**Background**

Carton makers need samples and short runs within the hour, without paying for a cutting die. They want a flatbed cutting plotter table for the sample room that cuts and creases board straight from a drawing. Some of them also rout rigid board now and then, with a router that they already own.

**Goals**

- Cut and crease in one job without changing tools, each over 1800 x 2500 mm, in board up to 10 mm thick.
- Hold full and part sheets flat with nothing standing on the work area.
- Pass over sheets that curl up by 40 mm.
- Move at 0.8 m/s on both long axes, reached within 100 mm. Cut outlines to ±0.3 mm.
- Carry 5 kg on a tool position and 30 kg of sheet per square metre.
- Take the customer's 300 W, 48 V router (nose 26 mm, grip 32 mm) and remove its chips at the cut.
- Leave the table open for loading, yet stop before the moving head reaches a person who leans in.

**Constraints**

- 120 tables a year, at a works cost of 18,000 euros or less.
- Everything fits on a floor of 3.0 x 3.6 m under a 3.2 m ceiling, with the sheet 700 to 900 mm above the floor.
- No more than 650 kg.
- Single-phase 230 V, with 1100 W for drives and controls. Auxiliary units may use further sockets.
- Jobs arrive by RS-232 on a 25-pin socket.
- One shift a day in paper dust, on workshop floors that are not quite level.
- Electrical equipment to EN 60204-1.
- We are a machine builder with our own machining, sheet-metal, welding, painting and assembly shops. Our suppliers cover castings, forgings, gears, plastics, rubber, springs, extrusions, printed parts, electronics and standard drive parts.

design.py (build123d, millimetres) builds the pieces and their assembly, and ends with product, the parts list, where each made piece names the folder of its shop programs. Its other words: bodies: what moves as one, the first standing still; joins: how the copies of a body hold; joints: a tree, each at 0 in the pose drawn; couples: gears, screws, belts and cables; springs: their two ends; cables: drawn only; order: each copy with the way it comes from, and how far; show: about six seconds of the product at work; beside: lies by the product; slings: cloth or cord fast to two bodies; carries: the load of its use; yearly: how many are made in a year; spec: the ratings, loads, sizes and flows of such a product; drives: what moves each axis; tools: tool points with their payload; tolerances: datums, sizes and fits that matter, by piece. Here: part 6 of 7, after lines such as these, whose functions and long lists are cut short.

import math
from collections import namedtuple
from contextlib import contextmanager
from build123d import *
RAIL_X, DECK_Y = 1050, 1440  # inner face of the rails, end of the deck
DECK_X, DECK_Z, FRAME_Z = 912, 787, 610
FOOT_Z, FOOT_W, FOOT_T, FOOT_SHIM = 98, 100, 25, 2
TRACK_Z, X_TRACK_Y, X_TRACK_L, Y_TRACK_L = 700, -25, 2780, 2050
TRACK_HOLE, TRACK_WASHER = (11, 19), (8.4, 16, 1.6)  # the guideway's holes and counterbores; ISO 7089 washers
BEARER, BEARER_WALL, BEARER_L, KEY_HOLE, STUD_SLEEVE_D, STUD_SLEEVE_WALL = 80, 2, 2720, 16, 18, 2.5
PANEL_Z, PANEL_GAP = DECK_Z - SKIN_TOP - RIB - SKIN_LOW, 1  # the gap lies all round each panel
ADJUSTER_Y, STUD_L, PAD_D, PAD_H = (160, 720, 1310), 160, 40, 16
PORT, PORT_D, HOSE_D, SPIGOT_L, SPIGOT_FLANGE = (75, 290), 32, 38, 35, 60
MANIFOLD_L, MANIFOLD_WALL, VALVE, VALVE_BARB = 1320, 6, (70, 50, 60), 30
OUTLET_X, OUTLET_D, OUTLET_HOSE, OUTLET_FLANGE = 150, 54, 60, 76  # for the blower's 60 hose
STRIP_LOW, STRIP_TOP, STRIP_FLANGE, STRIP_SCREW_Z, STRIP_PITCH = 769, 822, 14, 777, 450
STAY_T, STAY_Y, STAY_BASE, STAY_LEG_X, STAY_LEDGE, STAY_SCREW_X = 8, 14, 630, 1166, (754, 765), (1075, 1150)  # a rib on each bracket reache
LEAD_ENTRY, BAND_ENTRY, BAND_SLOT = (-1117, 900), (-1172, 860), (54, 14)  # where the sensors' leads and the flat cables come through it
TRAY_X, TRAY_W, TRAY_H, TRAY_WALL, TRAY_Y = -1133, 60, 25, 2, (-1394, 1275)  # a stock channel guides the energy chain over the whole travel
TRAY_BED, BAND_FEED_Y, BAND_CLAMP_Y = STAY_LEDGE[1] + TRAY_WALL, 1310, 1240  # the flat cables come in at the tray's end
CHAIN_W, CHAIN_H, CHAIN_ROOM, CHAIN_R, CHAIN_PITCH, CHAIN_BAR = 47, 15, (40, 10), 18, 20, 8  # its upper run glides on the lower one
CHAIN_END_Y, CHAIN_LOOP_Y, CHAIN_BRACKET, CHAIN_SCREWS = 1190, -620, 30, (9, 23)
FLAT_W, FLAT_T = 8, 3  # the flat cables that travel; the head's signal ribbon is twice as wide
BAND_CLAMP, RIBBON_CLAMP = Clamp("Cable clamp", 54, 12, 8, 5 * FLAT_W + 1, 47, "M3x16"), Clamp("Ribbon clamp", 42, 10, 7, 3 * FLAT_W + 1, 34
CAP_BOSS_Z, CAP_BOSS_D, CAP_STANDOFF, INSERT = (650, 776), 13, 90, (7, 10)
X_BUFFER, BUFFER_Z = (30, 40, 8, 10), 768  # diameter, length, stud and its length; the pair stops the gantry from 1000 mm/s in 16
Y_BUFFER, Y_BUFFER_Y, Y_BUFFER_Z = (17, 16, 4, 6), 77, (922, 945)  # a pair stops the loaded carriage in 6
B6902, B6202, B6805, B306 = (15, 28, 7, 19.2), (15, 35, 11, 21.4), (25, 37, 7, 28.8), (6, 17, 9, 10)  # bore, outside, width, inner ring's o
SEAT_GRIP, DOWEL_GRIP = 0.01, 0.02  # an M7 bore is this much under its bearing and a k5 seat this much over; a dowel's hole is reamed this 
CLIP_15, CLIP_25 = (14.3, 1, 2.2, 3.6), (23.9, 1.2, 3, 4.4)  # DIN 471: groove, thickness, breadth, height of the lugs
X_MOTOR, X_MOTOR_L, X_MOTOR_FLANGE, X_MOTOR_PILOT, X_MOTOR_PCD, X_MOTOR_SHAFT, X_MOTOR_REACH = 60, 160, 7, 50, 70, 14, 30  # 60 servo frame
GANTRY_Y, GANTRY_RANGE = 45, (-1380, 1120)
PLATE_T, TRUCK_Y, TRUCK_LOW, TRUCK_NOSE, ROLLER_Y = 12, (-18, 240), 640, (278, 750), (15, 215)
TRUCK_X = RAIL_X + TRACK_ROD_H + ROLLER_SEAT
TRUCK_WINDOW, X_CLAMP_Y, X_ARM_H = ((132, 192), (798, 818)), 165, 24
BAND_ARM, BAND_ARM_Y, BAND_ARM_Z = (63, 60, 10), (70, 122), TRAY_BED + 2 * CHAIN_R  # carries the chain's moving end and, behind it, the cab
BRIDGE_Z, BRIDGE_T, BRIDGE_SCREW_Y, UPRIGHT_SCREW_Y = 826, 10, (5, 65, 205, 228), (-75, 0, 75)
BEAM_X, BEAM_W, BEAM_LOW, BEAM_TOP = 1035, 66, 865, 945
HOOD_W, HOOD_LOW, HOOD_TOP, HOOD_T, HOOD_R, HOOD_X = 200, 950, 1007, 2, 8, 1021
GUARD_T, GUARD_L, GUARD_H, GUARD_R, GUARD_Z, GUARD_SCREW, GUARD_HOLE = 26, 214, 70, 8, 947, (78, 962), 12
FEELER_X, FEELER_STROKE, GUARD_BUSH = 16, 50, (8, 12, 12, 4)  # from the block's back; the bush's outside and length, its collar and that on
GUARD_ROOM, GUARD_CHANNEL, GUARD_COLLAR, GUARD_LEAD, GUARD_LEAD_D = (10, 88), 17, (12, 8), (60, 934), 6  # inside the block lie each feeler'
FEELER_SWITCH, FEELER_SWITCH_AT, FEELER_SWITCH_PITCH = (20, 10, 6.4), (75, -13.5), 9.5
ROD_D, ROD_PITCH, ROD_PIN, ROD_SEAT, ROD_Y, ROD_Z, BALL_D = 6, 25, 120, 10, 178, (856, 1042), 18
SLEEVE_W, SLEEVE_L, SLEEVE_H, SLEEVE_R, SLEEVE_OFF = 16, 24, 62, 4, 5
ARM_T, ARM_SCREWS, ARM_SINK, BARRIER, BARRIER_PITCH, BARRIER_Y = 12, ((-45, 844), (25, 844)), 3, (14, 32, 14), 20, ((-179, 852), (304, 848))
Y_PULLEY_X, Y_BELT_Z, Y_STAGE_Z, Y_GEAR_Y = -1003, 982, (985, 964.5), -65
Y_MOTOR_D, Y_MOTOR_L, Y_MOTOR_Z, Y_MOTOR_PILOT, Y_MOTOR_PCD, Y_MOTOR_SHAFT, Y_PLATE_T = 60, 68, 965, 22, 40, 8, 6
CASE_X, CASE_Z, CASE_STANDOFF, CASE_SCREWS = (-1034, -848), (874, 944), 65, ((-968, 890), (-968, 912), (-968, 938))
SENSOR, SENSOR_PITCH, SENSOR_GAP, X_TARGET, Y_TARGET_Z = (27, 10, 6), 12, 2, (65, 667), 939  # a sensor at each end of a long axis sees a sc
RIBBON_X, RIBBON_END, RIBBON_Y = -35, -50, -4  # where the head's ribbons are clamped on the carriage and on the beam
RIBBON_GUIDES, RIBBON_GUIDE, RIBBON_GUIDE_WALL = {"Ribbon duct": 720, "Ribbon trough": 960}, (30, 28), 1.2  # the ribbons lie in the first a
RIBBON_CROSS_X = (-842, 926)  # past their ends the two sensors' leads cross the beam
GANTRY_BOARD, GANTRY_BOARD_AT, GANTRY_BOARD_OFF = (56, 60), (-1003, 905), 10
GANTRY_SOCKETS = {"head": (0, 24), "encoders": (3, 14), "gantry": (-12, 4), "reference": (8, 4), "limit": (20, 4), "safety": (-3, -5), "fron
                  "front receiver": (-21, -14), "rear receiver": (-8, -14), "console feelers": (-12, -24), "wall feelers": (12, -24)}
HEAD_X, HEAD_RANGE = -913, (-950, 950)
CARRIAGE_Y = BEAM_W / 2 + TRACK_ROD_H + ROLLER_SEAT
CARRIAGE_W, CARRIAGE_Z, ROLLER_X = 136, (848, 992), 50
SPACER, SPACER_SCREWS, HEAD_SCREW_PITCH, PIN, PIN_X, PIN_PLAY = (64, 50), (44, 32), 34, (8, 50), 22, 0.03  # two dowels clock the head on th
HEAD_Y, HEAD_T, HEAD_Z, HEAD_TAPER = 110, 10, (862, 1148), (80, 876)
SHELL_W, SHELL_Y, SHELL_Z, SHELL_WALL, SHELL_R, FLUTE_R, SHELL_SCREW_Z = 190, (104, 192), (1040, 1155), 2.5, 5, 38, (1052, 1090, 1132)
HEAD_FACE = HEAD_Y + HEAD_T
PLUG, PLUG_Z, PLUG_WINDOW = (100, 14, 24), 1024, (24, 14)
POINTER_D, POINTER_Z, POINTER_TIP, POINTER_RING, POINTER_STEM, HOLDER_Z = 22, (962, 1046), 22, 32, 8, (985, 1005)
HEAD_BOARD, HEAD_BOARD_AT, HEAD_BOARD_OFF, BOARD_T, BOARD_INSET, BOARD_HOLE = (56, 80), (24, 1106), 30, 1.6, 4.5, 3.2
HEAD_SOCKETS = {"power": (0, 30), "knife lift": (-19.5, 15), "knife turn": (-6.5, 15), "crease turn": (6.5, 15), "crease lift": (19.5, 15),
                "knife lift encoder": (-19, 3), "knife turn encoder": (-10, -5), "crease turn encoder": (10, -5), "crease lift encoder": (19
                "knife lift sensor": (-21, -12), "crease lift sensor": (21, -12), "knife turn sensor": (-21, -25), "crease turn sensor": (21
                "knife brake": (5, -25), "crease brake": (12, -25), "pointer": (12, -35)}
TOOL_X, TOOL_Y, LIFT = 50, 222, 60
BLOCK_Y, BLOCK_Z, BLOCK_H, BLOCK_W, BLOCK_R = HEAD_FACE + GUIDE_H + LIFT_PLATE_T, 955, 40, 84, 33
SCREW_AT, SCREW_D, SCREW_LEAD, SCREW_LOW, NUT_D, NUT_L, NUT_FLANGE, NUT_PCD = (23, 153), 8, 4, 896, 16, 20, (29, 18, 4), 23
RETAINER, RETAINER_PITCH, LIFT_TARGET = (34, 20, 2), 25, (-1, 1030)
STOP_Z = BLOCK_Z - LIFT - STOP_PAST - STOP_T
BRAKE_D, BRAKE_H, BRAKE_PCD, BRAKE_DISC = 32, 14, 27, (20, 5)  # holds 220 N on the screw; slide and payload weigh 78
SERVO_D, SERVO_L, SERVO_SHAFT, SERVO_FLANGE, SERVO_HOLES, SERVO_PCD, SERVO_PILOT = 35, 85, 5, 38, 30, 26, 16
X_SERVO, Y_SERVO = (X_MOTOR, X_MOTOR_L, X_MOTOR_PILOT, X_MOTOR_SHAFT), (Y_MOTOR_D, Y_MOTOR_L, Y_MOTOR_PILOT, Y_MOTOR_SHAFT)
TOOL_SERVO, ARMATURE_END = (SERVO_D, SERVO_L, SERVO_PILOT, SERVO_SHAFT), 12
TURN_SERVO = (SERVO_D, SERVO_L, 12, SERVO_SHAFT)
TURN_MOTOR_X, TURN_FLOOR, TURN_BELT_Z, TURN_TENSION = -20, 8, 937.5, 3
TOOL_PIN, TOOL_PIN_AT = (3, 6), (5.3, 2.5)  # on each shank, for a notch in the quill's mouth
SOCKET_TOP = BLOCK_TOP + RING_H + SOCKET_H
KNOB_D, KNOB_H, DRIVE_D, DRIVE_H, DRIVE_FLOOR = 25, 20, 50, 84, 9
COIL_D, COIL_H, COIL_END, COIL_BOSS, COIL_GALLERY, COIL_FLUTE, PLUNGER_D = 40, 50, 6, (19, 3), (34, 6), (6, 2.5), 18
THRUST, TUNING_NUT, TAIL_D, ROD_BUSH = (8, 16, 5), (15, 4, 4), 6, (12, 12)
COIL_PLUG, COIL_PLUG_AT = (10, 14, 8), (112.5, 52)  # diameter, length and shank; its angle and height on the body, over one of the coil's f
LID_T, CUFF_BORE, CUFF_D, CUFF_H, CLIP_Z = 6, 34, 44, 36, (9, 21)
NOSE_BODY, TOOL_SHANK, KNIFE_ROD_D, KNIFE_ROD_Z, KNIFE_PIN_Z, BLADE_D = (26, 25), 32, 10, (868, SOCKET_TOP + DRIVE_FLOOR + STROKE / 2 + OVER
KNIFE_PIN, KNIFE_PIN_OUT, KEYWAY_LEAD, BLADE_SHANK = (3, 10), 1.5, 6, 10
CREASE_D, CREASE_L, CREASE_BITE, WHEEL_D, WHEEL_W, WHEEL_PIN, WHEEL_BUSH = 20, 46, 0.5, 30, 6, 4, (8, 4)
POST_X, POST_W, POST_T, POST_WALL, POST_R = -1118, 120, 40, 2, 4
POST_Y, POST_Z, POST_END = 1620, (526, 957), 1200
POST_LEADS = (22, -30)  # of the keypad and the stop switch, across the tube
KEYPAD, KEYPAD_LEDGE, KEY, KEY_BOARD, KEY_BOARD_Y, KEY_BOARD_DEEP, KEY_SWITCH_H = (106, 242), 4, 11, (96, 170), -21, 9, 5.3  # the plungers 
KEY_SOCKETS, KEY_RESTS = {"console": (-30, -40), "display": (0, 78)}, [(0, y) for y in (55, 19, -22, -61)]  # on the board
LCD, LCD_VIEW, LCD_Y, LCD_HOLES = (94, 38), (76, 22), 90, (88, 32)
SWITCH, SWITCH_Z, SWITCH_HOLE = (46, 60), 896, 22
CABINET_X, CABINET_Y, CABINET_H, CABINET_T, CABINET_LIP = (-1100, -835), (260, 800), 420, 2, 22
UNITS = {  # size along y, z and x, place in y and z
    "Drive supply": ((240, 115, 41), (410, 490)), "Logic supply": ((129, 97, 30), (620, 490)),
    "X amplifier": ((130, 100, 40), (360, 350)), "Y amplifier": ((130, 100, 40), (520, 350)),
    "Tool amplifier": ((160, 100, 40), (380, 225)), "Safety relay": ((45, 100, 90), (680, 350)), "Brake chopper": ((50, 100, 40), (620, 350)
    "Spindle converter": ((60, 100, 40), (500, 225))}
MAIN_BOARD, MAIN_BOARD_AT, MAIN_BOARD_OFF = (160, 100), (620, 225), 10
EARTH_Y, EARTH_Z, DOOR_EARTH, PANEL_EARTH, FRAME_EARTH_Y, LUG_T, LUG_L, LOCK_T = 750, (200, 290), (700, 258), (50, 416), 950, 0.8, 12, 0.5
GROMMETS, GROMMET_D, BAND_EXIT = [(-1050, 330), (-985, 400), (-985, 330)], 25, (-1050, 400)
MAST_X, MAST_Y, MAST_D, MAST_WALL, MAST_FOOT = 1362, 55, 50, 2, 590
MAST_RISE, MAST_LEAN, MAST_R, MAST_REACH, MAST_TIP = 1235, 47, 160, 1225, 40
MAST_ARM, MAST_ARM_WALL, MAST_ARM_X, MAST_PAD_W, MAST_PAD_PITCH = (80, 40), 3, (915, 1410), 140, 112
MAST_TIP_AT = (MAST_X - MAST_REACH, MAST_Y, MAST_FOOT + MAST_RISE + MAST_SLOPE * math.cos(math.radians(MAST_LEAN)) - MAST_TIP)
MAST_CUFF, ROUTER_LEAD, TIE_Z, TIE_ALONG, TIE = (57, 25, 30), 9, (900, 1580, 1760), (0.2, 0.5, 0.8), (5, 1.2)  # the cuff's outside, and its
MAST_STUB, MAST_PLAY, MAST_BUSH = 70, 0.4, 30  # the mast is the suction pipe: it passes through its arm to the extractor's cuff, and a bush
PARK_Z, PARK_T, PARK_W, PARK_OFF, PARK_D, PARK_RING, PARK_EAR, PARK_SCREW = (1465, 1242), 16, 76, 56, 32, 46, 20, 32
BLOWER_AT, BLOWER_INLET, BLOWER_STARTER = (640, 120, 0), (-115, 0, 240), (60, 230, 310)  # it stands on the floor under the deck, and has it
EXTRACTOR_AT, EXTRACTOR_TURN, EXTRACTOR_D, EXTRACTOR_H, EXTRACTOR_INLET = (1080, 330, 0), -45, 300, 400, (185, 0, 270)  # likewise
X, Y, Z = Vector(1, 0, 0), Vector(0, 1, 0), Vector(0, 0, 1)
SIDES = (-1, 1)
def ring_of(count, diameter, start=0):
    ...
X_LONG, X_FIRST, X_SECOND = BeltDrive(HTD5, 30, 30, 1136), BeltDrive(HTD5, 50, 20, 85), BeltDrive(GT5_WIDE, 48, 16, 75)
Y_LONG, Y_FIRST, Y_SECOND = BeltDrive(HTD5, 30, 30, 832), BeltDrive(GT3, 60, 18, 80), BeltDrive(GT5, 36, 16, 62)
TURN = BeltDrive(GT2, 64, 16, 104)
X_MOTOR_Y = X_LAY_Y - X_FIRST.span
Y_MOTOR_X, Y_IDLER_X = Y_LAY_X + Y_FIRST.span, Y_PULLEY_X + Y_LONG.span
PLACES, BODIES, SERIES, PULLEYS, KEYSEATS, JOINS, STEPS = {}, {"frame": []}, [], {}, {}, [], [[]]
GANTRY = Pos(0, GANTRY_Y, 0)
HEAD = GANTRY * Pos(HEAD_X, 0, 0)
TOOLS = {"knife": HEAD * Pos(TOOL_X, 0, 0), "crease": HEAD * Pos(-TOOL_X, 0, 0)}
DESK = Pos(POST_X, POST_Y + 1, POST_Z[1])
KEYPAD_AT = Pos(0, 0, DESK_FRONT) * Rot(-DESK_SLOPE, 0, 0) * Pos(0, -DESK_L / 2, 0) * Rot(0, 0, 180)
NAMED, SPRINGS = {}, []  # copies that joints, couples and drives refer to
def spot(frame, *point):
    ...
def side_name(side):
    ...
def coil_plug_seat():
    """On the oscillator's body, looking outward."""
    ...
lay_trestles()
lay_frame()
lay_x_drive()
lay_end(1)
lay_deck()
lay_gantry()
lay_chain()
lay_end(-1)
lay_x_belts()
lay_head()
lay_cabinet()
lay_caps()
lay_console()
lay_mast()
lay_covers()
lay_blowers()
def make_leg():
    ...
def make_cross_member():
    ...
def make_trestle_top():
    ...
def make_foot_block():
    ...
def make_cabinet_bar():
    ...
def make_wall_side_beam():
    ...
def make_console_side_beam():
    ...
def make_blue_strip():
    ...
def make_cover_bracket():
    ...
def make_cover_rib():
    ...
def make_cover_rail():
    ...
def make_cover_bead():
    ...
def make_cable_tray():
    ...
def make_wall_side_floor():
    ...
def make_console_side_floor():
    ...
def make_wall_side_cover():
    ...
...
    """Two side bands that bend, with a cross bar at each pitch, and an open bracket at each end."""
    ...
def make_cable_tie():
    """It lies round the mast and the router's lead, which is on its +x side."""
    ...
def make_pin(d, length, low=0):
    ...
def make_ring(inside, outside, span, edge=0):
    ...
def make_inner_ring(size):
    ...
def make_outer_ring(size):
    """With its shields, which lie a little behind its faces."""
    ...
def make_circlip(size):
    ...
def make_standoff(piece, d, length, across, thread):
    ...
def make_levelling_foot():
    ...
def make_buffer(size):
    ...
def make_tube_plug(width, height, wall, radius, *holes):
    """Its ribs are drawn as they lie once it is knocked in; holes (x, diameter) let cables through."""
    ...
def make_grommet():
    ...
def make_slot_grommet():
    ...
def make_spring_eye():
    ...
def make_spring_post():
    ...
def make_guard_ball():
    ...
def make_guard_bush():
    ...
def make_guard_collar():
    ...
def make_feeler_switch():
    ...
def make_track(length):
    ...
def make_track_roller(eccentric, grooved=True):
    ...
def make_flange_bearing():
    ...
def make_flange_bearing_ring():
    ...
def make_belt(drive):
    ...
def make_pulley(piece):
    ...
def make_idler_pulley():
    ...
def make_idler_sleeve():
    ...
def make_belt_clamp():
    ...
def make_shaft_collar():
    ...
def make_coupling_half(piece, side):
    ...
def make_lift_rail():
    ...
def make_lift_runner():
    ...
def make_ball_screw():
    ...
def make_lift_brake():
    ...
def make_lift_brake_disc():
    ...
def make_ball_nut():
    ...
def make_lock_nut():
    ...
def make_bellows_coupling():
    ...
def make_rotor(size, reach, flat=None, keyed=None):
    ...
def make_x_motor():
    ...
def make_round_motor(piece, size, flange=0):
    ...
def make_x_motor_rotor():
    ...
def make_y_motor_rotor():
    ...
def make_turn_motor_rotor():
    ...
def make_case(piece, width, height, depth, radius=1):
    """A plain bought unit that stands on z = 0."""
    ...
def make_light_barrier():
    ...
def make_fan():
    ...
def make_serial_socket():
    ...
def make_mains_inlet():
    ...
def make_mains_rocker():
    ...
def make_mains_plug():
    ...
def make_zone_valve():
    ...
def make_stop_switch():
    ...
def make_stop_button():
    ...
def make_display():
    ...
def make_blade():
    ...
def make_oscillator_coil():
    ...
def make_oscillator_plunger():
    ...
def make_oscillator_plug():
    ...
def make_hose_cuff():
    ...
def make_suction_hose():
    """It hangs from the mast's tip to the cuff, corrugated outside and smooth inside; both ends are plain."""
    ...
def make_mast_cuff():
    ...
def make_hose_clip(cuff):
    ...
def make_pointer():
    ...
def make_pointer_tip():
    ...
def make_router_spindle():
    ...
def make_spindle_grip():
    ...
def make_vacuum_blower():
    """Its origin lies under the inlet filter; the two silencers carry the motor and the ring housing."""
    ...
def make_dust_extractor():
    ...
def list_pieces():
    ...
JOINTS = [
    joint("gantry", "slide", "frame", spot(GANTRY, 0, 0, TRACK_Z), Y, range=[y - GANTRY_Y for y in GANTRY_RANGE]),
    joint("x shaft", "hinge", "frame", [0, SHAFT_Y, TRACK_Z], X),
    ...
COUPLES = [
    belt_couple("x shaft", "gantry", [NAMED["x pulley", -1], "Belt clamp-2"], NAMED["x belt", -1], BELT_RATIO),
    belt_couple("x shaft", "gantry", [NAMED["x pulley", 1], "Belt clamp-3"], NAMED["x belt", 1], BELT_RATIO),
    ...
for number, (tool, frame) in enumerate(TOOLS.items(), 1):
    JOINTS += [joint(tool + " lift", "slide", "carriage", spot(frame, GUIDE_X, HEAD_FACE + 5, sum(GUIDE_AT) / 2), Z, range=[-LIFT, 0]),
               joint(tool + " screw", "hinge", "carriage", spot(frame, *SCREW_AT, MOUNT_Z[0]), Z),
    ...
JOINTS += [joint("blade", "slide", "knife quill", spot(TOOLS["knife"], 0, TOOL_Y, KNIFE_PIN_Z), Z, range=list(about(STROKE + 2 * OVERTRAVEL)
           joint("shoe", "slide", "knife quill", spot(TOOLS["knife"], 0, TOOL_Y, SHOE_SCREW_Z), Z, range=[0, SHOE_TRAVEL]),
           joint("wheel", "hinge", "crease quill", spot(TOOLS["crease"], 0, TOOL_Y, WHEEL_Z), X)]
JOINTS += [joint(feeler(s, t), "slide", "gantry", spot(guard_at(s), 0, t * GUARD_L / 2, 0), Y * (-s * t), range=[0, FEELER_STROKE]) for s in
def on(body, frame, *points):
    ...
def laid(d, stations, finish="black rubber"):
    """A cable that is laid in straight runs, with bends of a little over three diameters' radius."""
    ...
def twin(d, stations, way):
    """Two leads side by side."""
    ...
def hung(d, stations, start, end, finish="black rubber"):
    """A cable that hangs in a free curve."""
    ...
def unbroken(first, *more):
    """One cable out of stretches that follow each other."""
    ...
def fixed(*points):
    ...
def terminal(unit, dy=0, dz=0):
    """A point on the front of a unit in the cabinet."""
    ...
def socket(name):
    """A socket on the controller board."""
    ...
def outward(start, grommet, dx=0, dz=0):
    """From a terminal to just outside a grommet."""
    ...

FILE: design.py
def frame_wiring():
    out, low, console = CABINET_Y[1] + 60, FRAME_Z - BEARER - 15, POST_Y - POST_T / 2
    arm, keypad, side = POST_Z[0] + POST_T / 2, DESK * KEYPAD_AT, -RAIL_X - SENSOR[2] / 2
    (keys, stop), under = [POST_X + x for x in POST_LEADS], -KEY_BOARD_DEEP - BOARD_T
    bus, display = [(x, y + KEY_BOARD_Y) for x, y in KEY_SOCKETS.values()]
    leads = [laid(9, outward(terminal("X amplifier", 20, 0), 2) + fixed((-730, out, 440), (-730, X_MOTOR_Y, 440), (-730, X_MOTOR_Y, TRACK_Z - X_MOTOR / 2))),
             laid(6, outward(socket("console"), 0, 4) + fixed((keys, out + 90, arm), (keys, console, arm), (keys, console, POST_Z[1] + 20))
                  + on("frame", keypad, (*bus, -32), (*bus, under))),
             laid(4, outward(terminal("Safety relay", 12, 0), 0, -2, -5) + fixed((stop, out + 90, arm), (stop, console, arm), (stop, console, SWITCH_Z),
                                                                                (POST_X - SWITCH_HOLE / 2, console, SWITCH_Z))),
             laid(1, on("frame", keypad, (*display, under), (*display, under - 14), (0, LCD_Y, under - 14), (0, LCD_Y, under)), "grey plastic")]
    for name, end, s in zip(("limit", "sensor"), GANTRY_RANGE, SIDES):
        x, y = LEAD_ENTRY[0], LEAD_ENTRY[1] + 3 * s
        leads.append(laid(3, outward(socket(name), 0, -5, 3 + 2 * s) + fixed((x, y, 400), (x, y, 625), (side, y, 625), (side, y, X_TARGET[1]),
                                                                            (side, end + X_TARGET[0] - s * SENSOR[0] / 2, X_TARGET[1]))))
    for k, (x, s) in enumerate((t * DECK_X / 2 + s * PORT[0], s) for t in SIDES for s in SIDES):
        valve, height, rise, run, dz = s * (BEARER / 2 + VALVE[2] / 2), FRAME_Z - BEARER / 2, -790 + 4 * k, low - 4 * k, 4.5 - 3 * k
        leads += [laid(3, outward(socket(f"valve {k}"), 1, 3, dz) + fixed((rise, out, GROMMETS[1][1] + dz), (rise, out, run), (rise, valve, run), (x, valve, run), (x, valve, height - VALVE[1] / 2))),
                  laid(HOSE_D, fixed((x, s * (BEARER / 2 + VALVE[2] + VALVE_BARB), height), (x, s * PORT[1], height), (x, s * PORT[1], PANEL_Z - SPIGOT_L)), "grey plastic")]
    return leads


GANTRY_BOARD_Y = -BEAM_W / 2 - GANTRY_BOARD_OFF - BOARD_T  # the face that carries its sockets


def on_gantry(*points):
    return on("gantry", GANTRY, *points)


def into_socket(name, off, *came):
    """From the places came, in the plane that lies off in front of the gantry board, into one of its sockets."""
    x, z = [a + b for a, b in zip(GANTRY_BOARD_AT, GANTRY_SOCKETS[name])]
    return on_gantry(*[(u, GANTRY_BOARD_Y - off, v) for u, v in came], (x, GANTRY_BOARD_Y - off, z), (x, GANTRY_BOARD_Y, z))


def band_end(k):
    """The x and z at which the kth flat cable turns under the beam."""
    return GANTRY_BOARD_AT[0] + FLAT_T - k * FLAT_W, BRIDGE_Z + BRIDGE_T - 1


def trailing(start, k):
    """A flat cable in the kth of five lanes: out of the cabinet, along the ribs' feet, through the energy chain, the truck's window and the slot, to under the beam."""
    off, feet, bed, arm, window = k * FLAT_W, STAY_BASE + FLAT_T, TRAY_BED + FLAT_T / 2, BAND_ARM_Z + FLAT_T / 2, sum(TRUCK_WINDOW[1]) / 2
    (exit_x, exit_z), (entry_x, entry_y), lane, feed = (BAND_EXIT[0] + off, BAND_EXIT[1]), (BAND_ENTRY[0], BAND_ENTRY[1] + off), TRAY_X + off, BAND_FEED_Y + off
    across, rise, (end_x, end_z), half = sum(TRUCK_WINDOW[0]) / 2 - off, -RAIL_X - STRIP_FLANGE - 5, band_end(k), BAND_CLAMP.width / 2
    low, high = TRAY_BED + CHAIN_H / 2, BAND_ARM_Z + CHAIN_H / 2
    loop = [(lane, CHAIN_LOOP_Y + y, (low + high) / 2 + z) for y, z in ring_of(12, 2 * CHAIN_R / math.cos(math.pi / 12), 105)[5::-1]]
    return (fixed(start, (exit_x, *start[1:]), (exit_x, CABINET_Y[1] - 60, exit_z), (exit_x, entry_y, exit_z), (entry_x, entry_y, exit_z), (entry_x, entry_y, feet), (lane, entry_y, feet),
                  (lane, feed, feet), (entry_x, feed, feet), (entry_x, feed, bed), (lane, feed, bed), (lane, BAND_CLAMP_Y - half, bed), (lane, CHAIN_END_Y + CHAIN_BRACKET, low), *loop)
            + on_gantry((lane, BAND_ARM_Y[0] + CHAIN_BRACKET, high), (lane, BAND_ARM_Y[1] - half, arm), (lane, across, arm), (-TRUCK_X - PLATE_T, across, window), (rise, across, window),
                        (rise, across, end_z), (end_x, across, end_z)))


def head_ribbon(lane, start, y, x):
    """From under the beam's back at start and y, up at x, through the channels on its top, over the carriage and under the hood's skirt to the head's plug."""
    low, floor, bed, high = BEAM_LOW - FLAT_T, BEAM_TOP + RIBBON_GUIDE_WALL + FLAT_T / 2, BEAM_TOP + FLAT_T / 2, CARRIAGE_Z[1] + FLAT_T / 2
    half, back, dip, down = RIBBON_CLAMP.width / 2, CARRIAGE_Y + PLATE_T, HOOD_LOW - 12, RIBBON_X + lane + 14
    run = [(RIBBON_END + dx, RIBBON_Y + lane, z) for dx, z in ((-2 * half, floor), (-half, bed), (half, bed), (2 * half, floor), (75, floor), (75, high))]
    return (on_gantry((start, y, low), (x, y, low), (x, y, floor), (x, RIBBON_Y + lane, floor), *run)
            + on("carriage", HEAD, (RIBBON_X + lane, RIBBON_Y + lane, high), (RIBBON_X + lane, back + 10, high), (down, back + 6, HOOD_LOW + 14),
                 (down, back + 6, dip), (down, HEAD_Y - 3, dip), (down, HEAD_Y - 3, PLUG_Z - PLUG[2] / 2)))


def travelling_wiring():
    starts = [terminal("Tool amplifier", -30, 0), terminal("Tool amplifier", -30, 20), socket("gantry"), terminal("Safety relay", 12, 20)]
    tools, *signals = [trailing(start, k) for k, start in enumerate(starts, -1)]
    (tools_x, z), low, lanes, ways = band_end(-1), BEAM_LOW - FLAT_T, (GANTRY_BOARD_Y - 37, GANTRY_BOARD_Y - 46), []
    for s in SIDES:  # the Y motor's power cable shares a lane with that of its encoder and brake
        lane, y = s / 4 - 2, Y_GEAR_Y + s * FLAT_W / 4
        x = band_end(lane)[0]
        ways.append(trailing(terminal("Y amplifier", 20, 4 * s), lane) + on_gantry((x, y, z), (x, y, low), (Y_MOTOR_X, y, low), (Y_MOTOR_X, y, Y_MOTOR_Z - Y_MOTOR_L)))
    ways += [tools + on_gantry((tools_x, lanes[0], z)) + head_ribbon(-FLAT_W, tools_x, lanes[0], CASE_X[1] + 43),
             into_socket("head", GANTRY_BOARD_Y - lanes[1])[::-1] + head_ribbon(FLAT_W / 2, GANTRY_BOARD_AT[0], lanes[1], CASE_X[1] + 28)]
    ways += [way + into_socket(name, 38 - 5 * k, band_end(k)) for k, (way, name) in enumerate(zip(signals, ("encoders", "gantry", "safety")))]
    return [laid(FLAT_T, way, "grey plastic") for way in ways]


def gantry_wiring():
    """The leads of sensors, barriers and feelers. Those from the wall side are clipped along the beam's back."""
    back, under, case = -BEAM_W / 2 - 2, BEAM_LOW - 9, CASE_X[1] + 12

    def along_beam(x, k, name):
        z = BEAM_TOP - 14 - 3 * k
        return on_gantry((x, back, z), (case + 3 * k, back, z)) + from_below(case + 3 * k, k, name)

    def from_below(x, k, name):
        return on_gantry((x, back, under)) + into_socket(name, 14 + 2.5 * k, (x, under), (GANTRY_BOARD_AT[0] + GANTRY_SOCKETS[name][0], under))

    leads = []
    for k, (name, x, s) in enumerate(zip(("reference", "limit"), HEAD_RANGE, SIDES)):
        start, cross = x - s * SENSOR[0] / 2, RIBBON_CROSS_X[k]
        way = on_gantry((start, 2 - back, Y_TARGET_Z), (cross, 2 - back, Y_TARGET_Z), (cross, 2 - back, BEAM_TOP + 7), (cross, back, BEAM_TOP + 7))
        leads.append(laid(2, way + (along_beam(cross, 5, name) if s > 0 else from_below(cross, 6, name))))
    for s in SIDES:
        inner, lane = s * (BEAM_X - ARM_T - 2), BRIDGE_Z + 15
        for k, ((y, z), end, t) in enumerate(zip(BARRIER_Y, ("rear", "front"), SIDES)):
            mouth, name = y - t * BARRIER[1] / 2, f"{end} {'emitter' if s > 0 else 'receiver'}"
            flank, cradle = s * (BEAM_X + 3) if t > 0 else inner, TRUCK_WINDOW[0][0]  # the front lead keeps behind the arm until it is past the tools
            way = on_gantry((s * (BEAM_X - ARM_T / 2), mouth, z + 7), (flank, mouth - t * 14, z + 7), (flank, mouth - t * 34, lane))
            way += on_gantry((flank, cradle, lane), (inner, cradle, lane)) if t > 0 else []
            leads.append(laid(2, way + (on_gantry((inner, back - 3 * k, lane)) + along_beam(inner, k, name) if s > 0 else into_socket(name, 14 + 3 * k, (inner, lane)))))
            (hole_y, hole_z), name = (t * GUARD_LEAD[0], GUARD_LEAD[1]), f"{side_name(s)} feelers"
            switch, face = s * (BEAM_X + PLATE_T + FEELER_X), s * (BEAM_X - 7)
            way = on_gantry((switch, t * (FEELER_SWITCH_AT[0] - FEELER_SWITCH[0] / 2), hole_z), (switch, hole_y - t, hole_z), (face, hole_y - t, hole_z))
            way += on_gantry((face, hole_y, under + 3), (face, back, under + 3)) if t > 0 else []
            way += along_beam(face, 2 + k, name) if s > 0 else into_socket(name, 20 + 3 * k, (face, under + 3 if t > 0 else hole_z - 16))
            leads += twin(1.2, way, (X + Y + Z) * 0.7)  # a pair of cores for each channel
    return leads


def head_wiring():
    front, back, motor_top, wall = HEAD_FACE + HEAD_BOARD_OFF + BOARD_T, HEAD_FACE + HEAD_BOARD_OFF, BLOCK_Z + TURN_FLOOR + SERVO_L, HEAD_FACE + 2.5

    def head(*points):
        return on("carriage", HEAD, *points)

    def at(name, y):
        return HEAD_BOARD_AT[0] - HEAD_SOCKETS[name][0], y, HEAD_BOARD_AT[1] + HEAD_SOCKETS[name][1]

    def plugged(name, y):
        """Out of a socket on the board's front, as far as y."""
        return head(at(name, front), at(name, y))

    def to_lift_motor(name, x, y):
        return plugged(name, y) + head((x, y, at(name, y)[2]), (x, SCREW_AT[1] + SERVO_D / 2, at(name, y)[2]))

    def to_turn_motor(name, tool, x, y):
        """The knife's motor lies right under its sockets, so its leads have a bight that the lift draws out."""
        z = at(name, y)[2]
        slack = [(x, y, z)] if x < 0 else [(x - LIFT * 0.7, y, z), (x - LIFT * 0.7, y, z - 16), (x, y, z - 16)]
        return plugged(name, y) + head(*slack) + on(tool + " lift", HEAD, (x, y, motor_top))

    (knife, crease), gap = [SCREW_AT[0] + s * TOOL_X for s in (1, -1)], motor_top + 9
    leads = [laid(2, plugged("ribbon", 164) + head((*at("ribbon", 164)[:2], gap), (5, 128, gap), (5, 128, PLUG_Z), (5, HEAD_Y, PLUG_Z)), "grey plastic"),
             laid(FLAT_T, plugged("power", 185) + head((-3, *at("power", 185)[1:]), (-3, 185, gap), (-2, 130, gap), (-2, 130, PLUG_Z), (-2, HEAD_Y, PLUG_Z)), "grey plastic"),
             *twin(1.6, to_lift_motor("knife lift", knife, 177), Z), *twin(1.6, to_lift_motor("crease lift", crease, 176), Z),
             *twin(1.6, to_turn_motor("knife turn", "knife", at("knife turn", 0)[0], 176), (X + Z) * 0.9), *twin(1.6, to_turn_motor("crease turn", "crease", -70, 179.5), (X + Z) * 0.9),
             laid(2, to_lift_motor("knife lift encoder", knife, 177)), laid(2, to_lift_motor("crease lift encoder", crease, 177)),
             laid(2, to_turn_motor("knife turn encoder", "knife", at("knife turn encoder", 0)[0], 168)), laid(2, to_turn_motor("crease turn encoder", "crease", -64, 175)),
             *twin(1.5, plugged("pointer", 175) + head((2, 175, 1025), (2, TOOL_Y - POINTER_D / 2, 1025)), X)]
    plug, flute = TOOLS["knife"] * Pos(0, TOOL_Y, SOCKET_TOP) * Rot(0, 0, 90) * coil_plug_seat(), (COIL_D - DRIVE_D) / 2 - COIL_FLUTE[1]
    leads += [laid(3, on("knife lift", plug, (0, 0, COIL_PLUG[1]), (0, 0, COIL_PLUG[1] + 12)) + head((0, SHELL_Y[1] + 5, 1018), (4, 170, 1018), (4, HEAD_Y, 1018))),
              *twin(1, on("knife lift", plug, (0, 0, flute), (0, 0, -4)), Z)]
    for (tool, frame), s, screw in zip(TOOLS.items(), (1, -1), (knife, crease)):
        side, behind, brake, low = s * TOOL_X + LIFT_TARGET[0], at(tool + " lift sensor", 127), at(tool + " brake", wall + 8), STOP_Z - BRAKE_H / 2
        leads += [laid(1.5, head((side, wall, LIFT_TARGET[1] + SENSOR[0] / 2), (side, wall, 1052), (side - 8, wall, 1064), (side - 8, wall, 1078), behind, at(tool + " lift sensor", back))),
                  laid(1.5, on(tool + " lift", frame, (24, TOOL_Y - 9 - SENSOR[0] / 2, BLOCK_Z - 3), (24, 188, BLOCK_Z - 3), (44, 188, BLOCK_Z - 3), (44, 188, 1012), (22, 177, 1024))
                       + on("carriage", frame, (22, 177, 1076)) + plugged(tool + " turn sensor", 174)[::-1]),
                  *twin(1.2, head(at(tool + " brake", back), brake, (brake[0], wall, 1062), (s * 8, wall, 1046), (s * 8, wall, low), (screw, wall + 2, low),
                                  (screw, SCREW_AT[1] - BRAKE_D / 2, low)), (X + Z) * 0.9)]
    return leads


def mast_wiring():
    """The router's lead: from its converter under the deck, tied up the mast, and down in a free loop."""
    knee, tip, clear = MAST_FOOT + MAST_RISE, MAST_TIP_AT, (MAST_D + ROUTER_LEAD) / 2

    def in_bend(bend, angles, off=0, dy=0):
        """Stations in the mast's knee or crook, off toward the inside of the bend."""
        x, z = ((MAST_X - MAST_R, knee), (tip[0] + MAST_R, tip[2] + MAST_TIP))[bend]
        return fixed(*[(x + (MAST_R - off) * math.cos(math.radians(a)), MAST_Y + dy, z + (MAST_R - off) * math.sin(math.radians(a))) for a in angles])

    def tied(ties):
        return [station for tie in ties for station in on("frame", tie, *[(clear, 0, z) for z in (-40, 0, 40)])]

    ties, spindle, out, foot = PLACES["Cable tie"], (MAST_X - PARK_OFF, MAST_Y, PARK_Z[0] + PARK_T + 84), CABINET_Y[1] + 60, (MAST_X, MAST_Y - 50, 540)
    under = outward(terminal("Spindle converter", 0, -20), 1, -4.5) + fixed((-900, out, 385), (-770, out, 385), (-770, out, 470), (700, 220, 470), (*foot[:2], 470), foot)
    router = (fixed(foot, (MAST_X + 15, MAST_Y - 46, 650), (MAST_X + 32, MAST_Y - 14, 780)) + tied(ties[:1]) + fixed(*[(MAST_X + 43, MAST_Y, z) for z in PARK_Z[::-1]])
              + tied(ties[1:3]) + in_bend(0, [15], -25, -25) + tied(ties[3:]) + in_bend(1, (MAST_LEAN, 80, 113, 146), 14, -30) + in_bend(1, [180], 0, -34)
              + fixed((tip[0] - 26, MAST_Y - 30, tip[2] - 30), (37, 60, 2364), (128, 10, 1896), (338, 60, 1529), (730, 60, 1289), (1030, 60, 1475), (1216, 58, 1625), spindle))
    return [unbroken(laid(ROUTER_LEAD, under), hung(ROUTER_LEAD, router, Z, -Z))]


def blower_wiring():
    """For each of the two: its hose, the lead that starts it, and its mains cord."""
    blower, extractor, out = Pos(*BLOWER_AT), PLACES["Dust extractor"][0], CABINET_Y[1] + 60
    outlet, cuff = (OUTLET_X, 0, FRAME_Z - BEARER - SPIGOT_L), (MAST_X, MAST_Y, MAST_FOOT - MAST_STUB - MAST_CUFF[2])
    leads = [hung(OUTLET_HOSE, fixed(outlet) + on("frame", blower, BLOWER_INLET), -Z, X, "grey plastic"),
             hung(HOSE_D, fixed(cuff) + on("frame", extractor, EXTRACTOR_INLET), -Z, -Plane(extractor).x_dir, "grey plastic")]
    for name, top, s in (("blower", spot(blower, *BLOWER_STARTER), -1), ("extractor", spot(extractor, 0, 0, EXTRACTOR_H), 1)):
        z, rise, run = GROMMETS[2][1] + 2 * s, -750 + 3 * s, 452 + 3 * s
        leads += [laid(3, outward(socket(name), 2, -6.5, 2 * s) + fixed((-960, out + 30, z), (rise, out + 30, z), (rise, out + 30, run), (*top[:2], run), top)),
                  laid(7, fixed((top[0], top[1] + 25, top[2]), (top[0], top[1] + 25, top[2] + 40), (top[0], top[1] + 260, top[2] + 40), (top[0], top[1] + 260, 3.5), (MAST_X, top[1] + 260, 3.5)))]
    return leads


def copies(name, piece):
    return [at * piece for at in PLACES[name]]


if __name__ == "__main__":
    assembly = Compound(children=[
        *copies("Cross member", make_cross_member()),  # Cross member
        *copies("Leg", make_leg()),  # Leg
        *copies("Trestle top", make_trestle_top()),  # Trestle top
        *copies("Foot block", make_foot_block()),  # Foot block
        *copies("Foot shim", make_ring(10.5, 24, (0, FOOT_SHIM))),  # Foot shim
        *copies("Levelling foot", make_levelling_foot()),  # Levelling foot
        *copies("Nut M16", make_nut(16)),  # Nut M16
        *copies("Cabinet bar", make_cabinet_bar()),  # Cabinet bar
        *copies("Console side beam", make_console_side_beam()),  # Console side beam
        *copies("X track", make_track(X_TRACK_L)),  # X track
        *copies("Blue strip", make_blue_strip()),  # Blue strip
        *copies("Cover bracket", make_cover_bracket()),  # Cover bracket
        *copies("Clinch nut M10", make_clinch_nut(10)),  # Clinch nut M10
        *copies("Cover rib", make_cover_rib()),  # Cover rib
        *copies("Console side floor", make_console_side_floor()),  # Console side floor
        *copies("Grommet", make_grommet()),  # Grommet
        *copies("Slot grommet", make_slot_grommet()),  # Slot grommet
        *copies("Wall side beam", make_wall_side_beam()),  # Wall side beam
        *copies("Wall side floor", make_wall_side_floor()),  # Wall side floor
        *copies("Cable tray", make_cable_tray()),  # Cable tray
        *copies("Cable clamp", make_cable_clamp(BAND_CLAMP)),  # Cable clamp
        *copies("Cover rail", make_cover_rail()),  # Cover rail
        *copies("Reference sensor", make_case("Reference sensor", *SENSOR)),  # Reference sensor
        *copies("Bearing housing", make_bearing_housing()),  # Bearing housing
        *copies("Bearing 6902 outer ring", make_outer_ring(B6902)),  # Bearing 6902 outer ring
        *copies("Bearing 6902 inner ring", make_inner_ring(B6902)),  # Bearing 6902 inner ring
        *copies("X lay housing", make_x_lay_housing()),  # X lay housing
        *copies("Bearing 6202 outer ring", make_outer_ring(B6202)),  # Bearing 6202 outer ring
        *copies("Bearing 6202 inner ring", make_inner_ring(B6202)),  # Bearing 6202 inner ring
        *copies("Stub shaft", make_stub_shaft()),  # Stub shaft
        *copies("Shaft collar", make_shaft_collar()),  # Shaft collar
        *copies("Key 5x25", make_key(5, 25)),  # Key 5x25
        *copies("Drive pulley", make_pulley("Drive pulley")),  # Drive pulley
        *copies("X shaft wheel", make_pulley("X shaft wheel")),  # X shaft wheel
        *copies("X gear plate", make_x_gear_plate()),  # X gear plate
        *copies("X lay shaft", make_x_lay_shaft()),  # X lay shaft
        *copies("Circlip 15", make_circlip(CLIP_15)),  # Circlip 15
        *copies("X motor", make_x_motor()),  # X motor
        *copies("X motor rotor", make_x_motor_rotor()),  # X motor rotor
        *copies("Nut M5", make_nut(5)),  # Nut M5
        *copies("X lay wheel", make_pulley("X lay wheel")),  # X lay wheel
        *copies("Key 5x16", make_key(5, 16)),  # Key 5x16
        *copies("X motor pulley", make_pulley("X motor pulley")),  # X motor pulley
        *copies("X first belt", make_belt(X_FIRST)),  # X first belt
        *copies("Key 3x16", make_key(3, 16)),  # Key 3x16
        *copies("X lay pinion", make_pulley("X lay pinion")),  # X lay pinion
        *copies("Gear post", make_gear_post()),  # Gear post
        *copies("X second belt", make_belt(X_SECOND)),  # X second belt
        *copies("X gear guard", make_x_gear_guard()),  # X gear guard
        *copies("Cross tube", make_cross_tube()),  # Cross tube
        *copies("Coupling half", make_coupling_half("Coupling half", 1)),  # Coupling half
        *copies("Tapped coupling half", make_coupling_half("Tapped coupling half", -1)),  # Tapped coupling half
        *copies("Corner plate", make_corner_plate()),  # Corner plate
        *copies("X buffer", make_buffer(X_BUFFER)),  # X buffer
        *copies("End cover", make_end_cover()),  # End cover
        *copies("Manifold", make_manifold()),  # Manifold
        *copies("Manifold plug", make_tube_plug(BEARER, BEARER, MANIFOLD_WALL, 0)),  # Manifold plug
        *copies("Zone valve", make_zone_valve()),  # Zone valve
        *copies("Outlet spigot", make_outlet_spigot()),  # Outlet spigot
        *copies("Deck bearer", make_deck_bearer()),  # Deck bearer
        *copies("Stud sleeve", make_stud_sleeve()),  # Stud sleeve
        *copies("Bearer plug", make_tube_plug(BEARER, BEARER, BEARER_WALL, 2 * BEARER_WALL)),  # Bearer plug
        *copies("Deck stud", make_pin(12, STUD_L, -STUD_L)),  # Deck stud
        *copies("Nut M12", make_nut(12)),  # Nut M12
        *copies("Deck pad", make_deck_pad()),  # Deck pad
        *copies("Lower skin", make_lower_skin()),  # Lower skin
        *copies("Edge tube", make_edge_tube()),  # Edge tube
        *copies("End tube", make_end_tube()),  # End tube
        *copies("Rib tube", make_rib_tube()),  # Rib tube
        *copies("Upper skin", make_upper_skin()),  # Upper skin
        *copies("Spigot", make_spigot()),  # Spigot
        *copies("Felt", make_felt()),  # Felt
        *copies("Beam", make_beam()),  # Beam
        *copies("Y track", make_track(Y_TRACK_L)),  # Y track
        *copies("Ribbon clamp", make_cable_clamp(RIBBON_CLAMP)),  # Ribbon clamp
        *copies("Ribbon duct", make_ribbon_guide("Ribbon duct")),  # Ribbon duct
        *copies("Ribbon trough", make_ribbon_guide("Ribbon trough")),  # Ribbon trough
        *copies("Energy chain", make_energy_chain()),  # Energy chain
        *copies("Carriage plate", make_carriage_plate()),  # Carriage plate
        *copies("Track roller", make_track_roller(False)),  # Track roller
        *copies("Lock nut M10", make_nylon_nut(10)),  # Lock nut M10
        *copies("Eccentric roller", make_track_roller(True)),  # Eccentric roller
        *copies("Plain roller", make_track_roller(False, grooved=False)),  # Plain roller
        *copies("Plain eccentric roller", make_track_roller(True, grooved=False)),  # Plain eccentric roller
        *copies("Nut M8", make_nut(8)),  # Nut M8
        *copies("Head spacer", make_head_spacer()),  # Head spacer
        *copies("Locating pin", make_pin(*PIN)),  # Locating pin
        *copies("Y belt arm", make_y_belt_arm()),  # Y belt arm
        *copies("Y drive shaft", make_y_drive_shaft()),  # Y drive shaft
        *copies("Y lay plate", make_y_lay_plate()),  # Y lay plate

        *copies("Y lay shaft", make_y_lay_shaft()),  # Y lay shaft
        *copies("Y motor bracket", make_y_motor_bracket()),  # Y motor bracket
        *copies("Y motor", make_round_motor("Y motor", Y_SERVO)),  # Y motor
        *copies("Y motor rotor", make_y_motor_rotor()),  # Y motor rotor
        *copies("Y shaft wheel", make_pulley("Y shaft wheel")),  # Y shaft wheel
        *copies("Y lay pinion", make_pulley("Y lay pinion")),  # Y lay pinion
        *copies("Y second belt", make_belt(Y_SECOND)),  # Y second belt
        *copies("Y lay wheel", make_pulley("Y lay wheel")),  # Y lay wheel
        *copies("Y motor pulley", make_pulley("Y motor pulley")),  # Y motor pulley
        *copies("Y first belt", make_belt(Y_FIRST)),  # Y first belt
        *copies("Idler slide", make_idler_slide()),  # Idler slide
        *copies("Idler pulley", make_idler_pulley()),  # Idler pulley
        *copies("Idler sleeve", make_idler_sleeve()),  # Idler sleeve
        *copies("Y belt", make_belt(Y_LONG)),  # Y belt
        *copies("Nip guard", make_nip_guard()),  # Nip guard
        *copies("Standoff M3x10", make_standoff("Standoff M3x10", 3, GANTRY_BOARD_OFF, 5.5, 6)),  # Standoff M3x10
        *copies("Gantry board", make_gantry_board()),  # Gantry board
        *copies("Standoff M4x65", make_standoff("Standoff M4x65", 4, CASE_STANDOFF, 7, 6)),  # Standoff M4x65
        *copies("Motor case", make_motor_case()),  # Motor case
        *copies("Belt clamp", make_belt_clamp()),  # Belt clamp
        *copies("Truck plate", make_truck_plate()),  # Truck plate
        *copies("X belt arm", make_x_belt_arm()),  # X belt arm
        *copies("Cable arm", make_cable_arm()),  # Cable arm
        *copies("Bridge", make_bridge()),  # Bridge
        *copies("Upright", make_upright()),  # Upright
        *copies("Y buffer", make_buffer(Y_BUFFER)),  # Y buffer
        *copies("Sensor arm", make_sensor_arm()),  # Sensor arm
        *copies("Barrier holder", make_barrier_holder()),  # Barrier holder
        *copies("Light barrier", make_light_barrier()),  # Light barrier
        *copies("Guard block", make_guard_block()),  # Guard block
        *copies("Guard bush", make_guard_bush()),  # Guard bush
        *copies("Guard collar", make_guard_collar()),  # Guard collar
        *copies("Guard spring", make_guard_spring()),  # Guard spring
        *copies("Guard pin", make_pin(ROD_D, ROD_PIN)),  # Guard pin
        *copies("Guard sleeve", make_guard_sleeve()),  # Guard sleeve
        *copies("Guard rod", make_guard_rod()),  # Guard rod
        *copies("Guard ball", make_guard_ball()),  # Guard ball
        *copies("Feeler switch", make_feeler_switch()),  # Feeler switch
        *copies("Beam end cap", make_beam_end_cap()),  # Beam end cap
        *copies("Beam cover", make_beam_cover()),  # Beam cover
        *copies("Idler fork", make_idler_fork()),  # Idler fork
        *copies("Nut M6", make_nut(6)),  # Nut M6
        *copies("X belt", make_belt(X_LONG)),  # X belt
        *copies("Outboard plate", make_outboard_plate()),  # Outboard plate
        *copies("Flange bearing", make_flange_bearing()),  # Flange bearing
        *copies("Flange bearing ring", make_flange_bearing_ring()),  # Flange bearing ring
        *copies("Head plate", make_head_plate()),  # Head plate
        *copies("Lift rail", make_lift_rail()),  # Lift rail
        *copies("Lift runner", make_lift_runner()),  # Lift runner
        *copies("Spindle block", make_spindle_block()),  # Spindle block
        *copies("Lift plate", make_lift_plate()),  # Lift plate
        *copies("Spring eye", make_spring_eye()),  # Spring eye
        *copies("Bearing 6805 outer ring", make_outer_ring(B6805)),  # Bearing 6805 outer ring
        *copies("Bearing 6805 inner ring", make_inner_ring(B6805)),  # Bearing 6805 inner ring
        *copies("Bearing spacer", make_bearing_spacer()),  # Bearing spacer
        *copies("Quill", make_quill()),  # Quill
        *copies("Circlip 25", make_circlip(CLIP_25)),  # Circlip 25
        *copies("Ball screw", make_ball_screw()),  # Ball screw
        *copies("Ball nut", make_ball_nut()),  # Ball nut
        *copies("Lift stop", make_lift_stop()),  # Lift stop
        *copies("Lift brake", make_lift_brake()),  # Lift brake
        *copies("Lift brake disc", make_lift_brake_disc()),  # Lift brake disc
        *copies("Lift mount", make_lift_mount()),  # Lift mount
        *copies("Screw bearing outer ring", make_outer_ring(B306)),  # Screw bearing outer ring
        *copies("Screw bearing inner ring", make_inner_ring(B306)),  # Screw bearing inner ring
        *copies("Bearing retainer", make_bearing_retainer()),  # Bearing retainer
        *copies("Lock nut", make_lock_nut()),  # Lock nut
        *copies("Bellows coupling", make_bellows_coupling()),  # Bellows coupling
        *copies("Lift motor", make_round_motor("Lift motor", TOOL_SERVO, SERVO_FLANGE)),  # Lift motor
        *copies("Lift motor rotor", make_rotor(TOOL_SERVO, 20)),  # Lift motor rotor
        *copies("Spring post", make_spring_post()),  # Spring post
        *copies("Lift spring", make_lift_spring()),  # Lift spring
        *copies("Turn motor", make_round_motor("Turn motor", TURN_SERVO)),  # Turn motor
        *copies("Turn motor rotor", make_turn_motor_rotor()),  # Turn motor rotor
        *copies("Turn pinion", make_pulley("Turn pinion")),  # Turn pinion
        *copies("Turn wheel", make_pulley("Turn wheel")),  # Turn wheel
        *copies("Turn belt", make_belt(TURN)),  # Turn belt
        *copies("Pointer holder", make_pointer_holder()),  # Pointer holder
        *copies("Standoff M3x30", make_standoff("Standoff M3x30", 3, HEAD_BOARD_OFF, 5.5, 6)),  # Standoff M3x30
        *copies("Head board", make_head_board()),  # Head board
        *copies("Bearing cap", make_bearing_cap()),  # Bearing cap
        *copies("Tool socket", make_tool_socket()),  # Tool socket
        *copies("Knife nose", make_knife_nose()),  # Knife nose
        *copies("Tool pin", make_pin(*TOOL_PIN)),  # Tool pin
        *copies("Oscillator body", make_oscillator_body()),  # Oscillator body
        *copies("Rod bush", make_ring(KNIFE_ROD_D + 0.02, ROD_BUSH[0] + 0.05, (0, ROD_BUSH[1]), 0.2)),  # Rod bush
        *copies("Knife rod", make_knife_rod()),  # Knife rod
        *copies("Knife pin", make_pin(*KNIFE_PIN)),  # Knife pin
        *copies("Oscillator coil", make_oscillator_coil()),  # Oscillator coil
        *copies("Oscillator plunger", make_oscillator_plunger()),  # Oscillator plunger
        *copies("Thrust bearing", make_ring(*THRUST[:2], (0, THRUST[2]), 0.2)),  # Thrust bearing
        *copies("Tuning spring", make_tuning_spring()),  # Tuning spring
        *copies("Tuning nut", make_tuning_nut()),  # Tuning nut
        *copies("Oscillator lid", make_oscillator_lid()),  # Oscillator lid
        *copies("Oscillator plug", make_oscillator_plug()),  # Oscillator plug
        *copies("Hose cuff", make_hose_cuff()),  # Hose cuff
        *copies("Hose clip", make_hose_clip(CUFF_D)),  # Hose clip
        *copies("Blade", make_blade()),  # Blade
        *copies("Shoe spring", make_shoe_spring()),  # Shoe spring
        *copies("Glide shoe", make_glide_shoe()),  # Glide shoe
        *copies("Creasing fork", make_creasing_fork()),  # Creasing fork
        *copies("Creasing wheel", make_creasing_wheel()),  # Creasing wheel
        *copies("Wheel bush", make_ring(WHEEL_PIN + 0.04, WHEEL_BUSH[0] + 0.02, (0, WHEEL_BUSH[1]), 0.2)),  # Wheel bush
        *copies("Wheel pin", make_pin(WHEEL_PIN, CREASE_D)),  # Wheel pin
        *copies("Socket knob", make_socket_knob()),  # Socket knob
        *copies("Pointer", make_pointer()),  # Pointer
        *copies("Pointer tip", make_pointer_tip()),  # Pointer tip
        *copies("Head plug", make_case("Head plug", PLUG[0], PLUG[2], PLUG[1], 3)),  # Head plug
        *copies("Head cover", make_head_cover()),  # Head cover
        *copies("Cabinet shelf", make_cabinet_shelf()),  # Cabinet shelf
        *copies("Clinch nut M4", make_clinch_nut(4)),  # Clinch nut M4
        *copies("Cabinet chassis", make_cabinet_chassis()),  # Cabinet chassis
        *copies("Clinch standoff", make_ring(3, 4.2, (0, CABINET_T + MAIN_BOARD_OFF))),  # Clinch standoff
        *copies("Earth stud", make_pin(4, 8)),  # Earth stud
        *copies("Ring terminal", make_ring_terminal()),  # Ring terminal
        *copies("Washer M8", make_ring(*TRACK_WASHER[:2], (0, TRACK_WASHER[2]))),  # Washer M8
        *copies("Serrated washer", make_ring(4.3, 8, (0, LOCK_T))),  # Serrated washer
        *copies("Nut M4", make_nut(4)),  # Nut M4
        *copies("Controller board", make_controller_board()),  # Controller board
        *copies("Drive supply", make_case("Drive supply", *UNITS["Drive supply"][0])),  # Drive supply
        *copies("Logic supply", make_case("Logic supply", *UNITS["Logic supply"][0])),  # Logic supply
        *copies("X amplifier", make_case("X amplifier", *UNITS["X amplifier"][0])),  # X amplifier
        *copies("Y amplifier", make_case("Y amplifier", *UNITS["Y amplifier"][0])),  # Y amplifier
        *copies("Tool amplifier", make_case("Tool amplifier", *UNITS["Tool amplifier"][0])),  # Tool amplifier
        *copies("Safety relay", make_case("Safety relay", *UNITS["Safety relay"][0])),  # Safety relay
        *copies("Brake chopper", make_case("Brake chopper", *UNITS["Brake chopper"][0])),  # Brake chopper
        *copies("Spindle converter", make_case("Spindle converter", *UNITS["Spindle converter"][0])),  # Spindle converter
        *copies("Plain panel", make_plain_panel()),  # Plain panel
        *copies("Connector panel", make_connector_panel()),  # Connector panel
        *copies("Fan", make_fan()),  # Fan
        *copies("Mains inlet", make_mains_inlet()),  # Mains inlet
        *copies("Mains rocker", make_mains_rocker()),  # Mains rocker
        *copies("Nut M3", make_nut(3)),  # Nut M3
        *copies("Serial socket", make_serial_socket()),  # Serial socket
        *copies("Cabinet door", make_cabinet_door()),  # Cabinet door
        *copies("Mains plug", make_mains_plug()),  # Mains plug
        *copies("Corner cap", make_corner_cap()),  # Corner cap
        *copies("Insert M6", make_ring(6, INSERT[0], (-INSERT[1], 0))),  # Insert M6
        *copies("Standoff M6x90", make_standoff("Standoff M6x90", 6, CAP_STANDOFF, 10, 9)),  # Standoff M6x90
        *copies("Console arm", make_console_arm()),  # Console arm
        *copies("Console column", make_console_column()),  # Console column
        *copies("Console hanger", make_console_hanger()),  # Console hanger
        *copies("Console boss", make_console_boss()),  # Console boss
        *copies("Console plug", make_tube_plug(POST_W, POST_T, POST_WALL, POST_R, (POST_LEADS[0], 7), (POST_LEADS[1], 5))),  # Console plug
        *copies("Stop switch", make_stop_switch()),  # Stop switch
        *copies("Stop button", make_stop_button()),  # Stop button
        *copies("Console housing", make_console_housing()),  # Console housing
        *copies("Keypad board", make_keypad_board()),  # Keypad board
        *copies("Display", make_display()),  # Display
        *copies("Key mat", make_key_mat()),  # Key mat
        *copies("Keypad plate", make_keypad_plate()),  # Keypad plate
        *copies("Mast arm", make_mast_arm()),  # Mast arm
        *copies("Mast pad", make_mast_pad()),  # Mast pad
        *copies("Mast", make_mast()),  # Mast
        *copies("Arm plug", make_tube_plug(*MAST_ARM, MAST_ARM_WALL, 2 * MAST_ARM_WALL)),  # Arm plug
        *copies("Mast cuff", make_mast_cuff()),  # Mast cuff
        *copies("Mast clip", make_hose_clip(MAST_CUFF[0])),  # Mast clip
        *copies("Mast bush", make_ring(CUFF_BORE - 0.5, MAST_D - 2 * MAST_WALL + 0.5, (0, MAST_BUSH), 1)),  # Mast bush
        *copies("Suction hose", make_suction_hose()),  # Suction hose
        *copies("Hood peg", make_hood_peg()),  # Hood peg
        *copies("Chip hood", make_chip_hood()),  # Chip hood
        *copies("Vacuum blower", make_vacuum_blower()),  # Vacuum blower
        *copies("Dust extractor", make_dust_extractor()),  # Dust extractor
        *copies("Tool holder", make_tool_holder()),  # Tool holder
        *copies("Holder strap", make_holder_strap()),  # Holder strap
        *copies("Router spindle", make_router_spindle()),  # Router spindle
        *copies("Spindle grip", make_spindle_grip()),  # Spindle grip
        *copies("Cable tie", make_cable_tie()),  # Cable tie
        *copies("Console side cover", make_console_side_cover()),  # Console side cover
        *copies("Wall side cover", make_wall_side_cover()),  # Wall side cover
        *copies("Cover bead", make_cover_bead()),  # Cover bead
        *copies("Button screw M10x16", make_screw("Button screw M10x16")),  # Button screw M10x16
        *copies("Button screw M10x20", make_screw("Button screw M10x20")),  # Button screw M10x20
        *copies("Button screw M3x16", make_screw("Button screw M3x16")),  # Button screw M3x16
        *copies("Button screw M3x6", make_screw("Button screw M3x6")),  # Button screw M3x6
        *copies("Button screw M3x8", make_screw("Button screw M3x8")),  # Button screw M3x8
        *copies("Button screw M4x10", make_screw("Button screw M4x10")),  # Button screw M4x10
        *copies("Button screw M4x12", make_screw("Button screw M4x12")),  # Button screw M4x12
        *copies("Button screw M4x16", make_screw("Button screw M4x16")),  # Button screw M4x16
        *copies("Button screw M4x30", make_screw("Button screw M4x30")),  # Button screw M4x30
        *copies("Button screw M4x6", make_screw("Button screw M4x6")),  # Button screw M4x6
        *copies("Button screw M4x8", make_screw("Button screw M4x8")),  # Button screw M4x8
        *copies("Button screw M5x8", make_screw("Button screw M5x8")),  # Button screw M5x8
        *copies("Button screw M6x25", make_screw("Button screw M6x25")),  # Button screw M6x25
        *copies("Button screw M6x35", make_screw("Button screw M6x35")),  # Button screw M6x35
        *copies("Button screw M8x35", make_screw("Button screw M8x35")),  # Button screw M8x35
        *copies("Button screw M8x40", make_screw("Button screw M8x40")),  # Button screw M8x40
        *copies("Cap screw M2.5x20", make_screw("Cap screw M2.5x20")),  # Cap screw M2.5x20
        *copies("Cap screw M2x10", make_screw("Cap screw M2x10")),  # Cap screw M2x10
        *copies("Cap screw M3x10", make_screw("Cap screw M3x10")),  # Cap screw M3x10
        *copies("Cap screw M3x12", make_screw("Cap screw M3x12")),  # Cap screw M3x12
        *copies("Cap screw M3x16", make_screw("Cap screw M3x16")),  # Cap screw M3x16
        *copies("Cap screw M3x4", make_screw("Cap screw M3x4")),  # Cap screw M3x4
        *copies("Cap screw M3x50", make_screw("Cap screw M3x50")),  # Cap screw M3x50
        *copies("Cap screw M3x8", make_screw("Cap screw M3x8")),  # Cap screw M3x8
        *copies("Cap screw M4x14", make_screw("Cap screw M4x14")),  # Cap screw M4x14
        *copies("Cap screw M4x20", make_screw("Cap screw M4x20")),  # Cap screw M4x20
        *copies("Cap screw M4x30", make_screw("Cap screw M4x30")),  # Cap screw M4x30
        *copies("Cap screw M5x12", make_screw("Cap screw M5x12")),  # Cap screw M5x12
        *copies("Cap screw M5x16", make_screw("Cap screw M5x16")),  # Cap screw M5x16
        *copies("Cap screw M5x20", make_screw("Cap screw M5x20")),  # Cap screw M5x20
        *copies("Cap screw M5x25", make_screw("Cap screw M5x25")),  # Cap screw M5x25
        *copies("Cap screw M5x35", make_screw("Cap screw M5x35")),  # Cap screw M5x35
        *copies("Cap screw M5x8", make_screw("Cap screw M5x8")),  # Cap screw M5x8
        *copies("Cap screw M6x110", make_screw("Cap screw M6x110")),  # Cap screw M6x110
        *copies("Cap screw M6x16", make_screw("Cap screw M6x16")),  # Cap screw M6x16
        *copies("Cap screw M6x20", make_screw("Cap screw M6x20")),  # Cap screw M6x20
        *copies("Cap screw M6x25", make_screw("Cap screw M6x25")),  # Cap screw M6x25
        *copies("Cap screw M6x30", make_screw("Cap screw M6x30")),  # Cap screw M6x30
        *copies("Cap screw M6x8", make_screw("Cap screw M6x8")),  # Cap screw M6x8
        *copies("Cap screw M8x12", make_screw("Cap screw M8x12")),  # Cap screw M8x12
        *copies("Cap screw M8x20", make_screw("Cap screw M8x20")),  # Cap screw M8x20
        *copies("Cap screw M8x30", make_screw("Cap screw M8x30")),  # Cap screw M8x30
        *copies("Cap screw M8x35", make_screw("Cap screw M8x35")),  # Cap screw M8x35
        *copies("Cap screw M8x40", make_screw("Cap screw M8x40")),  # Cap screw M8x40
        *copies("Countersunk screw M3x10", make_screw("Countersunk screw M3x10")),  # Countersunk screw M3x10
        *copies("Countersunk screw M3x8", make_screw("Countersunk screw M3x8")),  # Countersunk screw M3x8
        *copies("Countersunk screw M4x16", make_screw("Countersunk screw M4x16")),  # Countersunk screw M4x16
        *copies("Countersunk screw M4x20", make_screw("Countersunk screw M4x20")),  # Countersunk screw M4x20
        *copies("Countersunk screw M5x16", make_screw("Countersunk screw M5x16")),  # Countersunk screw M5x16
        *copies("Countersunk screw M5x20", make_screw("Countersunk screw M5x20")),  # Countersunk screw M5x20
        *copies("Countersunk screw M6x25", make_screw("Countersunk screw M6x25")),  # Countersunk screw M6x25
        *copies("Hexagon bolt M6x40", make_screw("Hexagon bolt M6x40")),  # Hexagon bolt M6x40
        *copies("Set screw M3x3", make_screw("Set screw M3x3")),  # Set screw M3x3
        *copies("Set screw M3x4", make_screw("Set screw M3x4")),  # Set screw M3x4
        *copies("Set screw M4x4", make_screw("Set screw M4x4")),  # Set screw M4x4
        *copies("Set screw M4x5", make_screw("Set screw M4x5")),  # Set screw M4x5
        *copies("Set screw M5x12", make_screw("Set screw M5x12")),  # Set screw M5x12
        *copies("Set screw M5x6", make_screw("Set screw M5x6")),  # Set screw M5x6
        *copies("Set screw M6x8", make_screw("Set screw M6x8")),  # Set screw M6x8
        *copies("Tapping screw 2.2x9.5", make_screw("Tapping screw 2.2x9.5")),  # Tapping screw 2.2x9.5
        *copies("Tapping screw 2.9x9.5", make_screw("Tapping screw 2.9x9.5")),  # Tapping screw 2.9x9.5
        *copies("Tapping screw 3.5x9.5", make_screw("Tapping screw 3.5x9.5")),  # Tapping screw 3.5x9.5
    ])

def feeler_tolerances():
    """Three pins slide in three bushes, so the bushes' seats and the pins' holes are held to a close position, from a face and the middle hole."""
    heights, pin, back = [k * ROD_PITCH for k in (-1, 0, 1)], ROD_D - DOWEL_GRIP, -SLEEVE_L / 2 - SLEEVE_OFF
    seat_y, pin_y = GUARD_L / 2 - GUARD_BUSH[1] / 2, back + ROD_SEAT / 2
    seats = [{"at": [0, s * seat_y, z], "d": GUARD_BUSH[0], "size": "H7", "position": 0.03} for s in SIDES for z in heights]
    holes = [{"at": [pin / 2, pin_y, z], "position": 0.045} for z in heights]
    return {"Guard block": {"datums": [[-FEELER_X, 0, ROD_PITCH / 2], [0, seat_y, 0]], "features": seats},
            "Guard sleeve": {"datums": [[0, back, ROD_PITCH / 2], [0, pin_y, 0]], "features": holes}}


product = {
    "name": "Flatbed cutting plotter 1800 x 2500",
    "yearly": 120,
    "pieces": list_pieces(),
    "bodies": BODIES,
    "joins": JOINS,
    "joints": JOINTS,
    "couples": COUPLES,
    "springs": SPRINGS,
    "slings": [["Suction hose-1", "frame", "knife lift"], ["Energy chain-1", "frame", "gantry"]],
    "beside": ["Vacuum blower-1", "Dust extractor-1"],
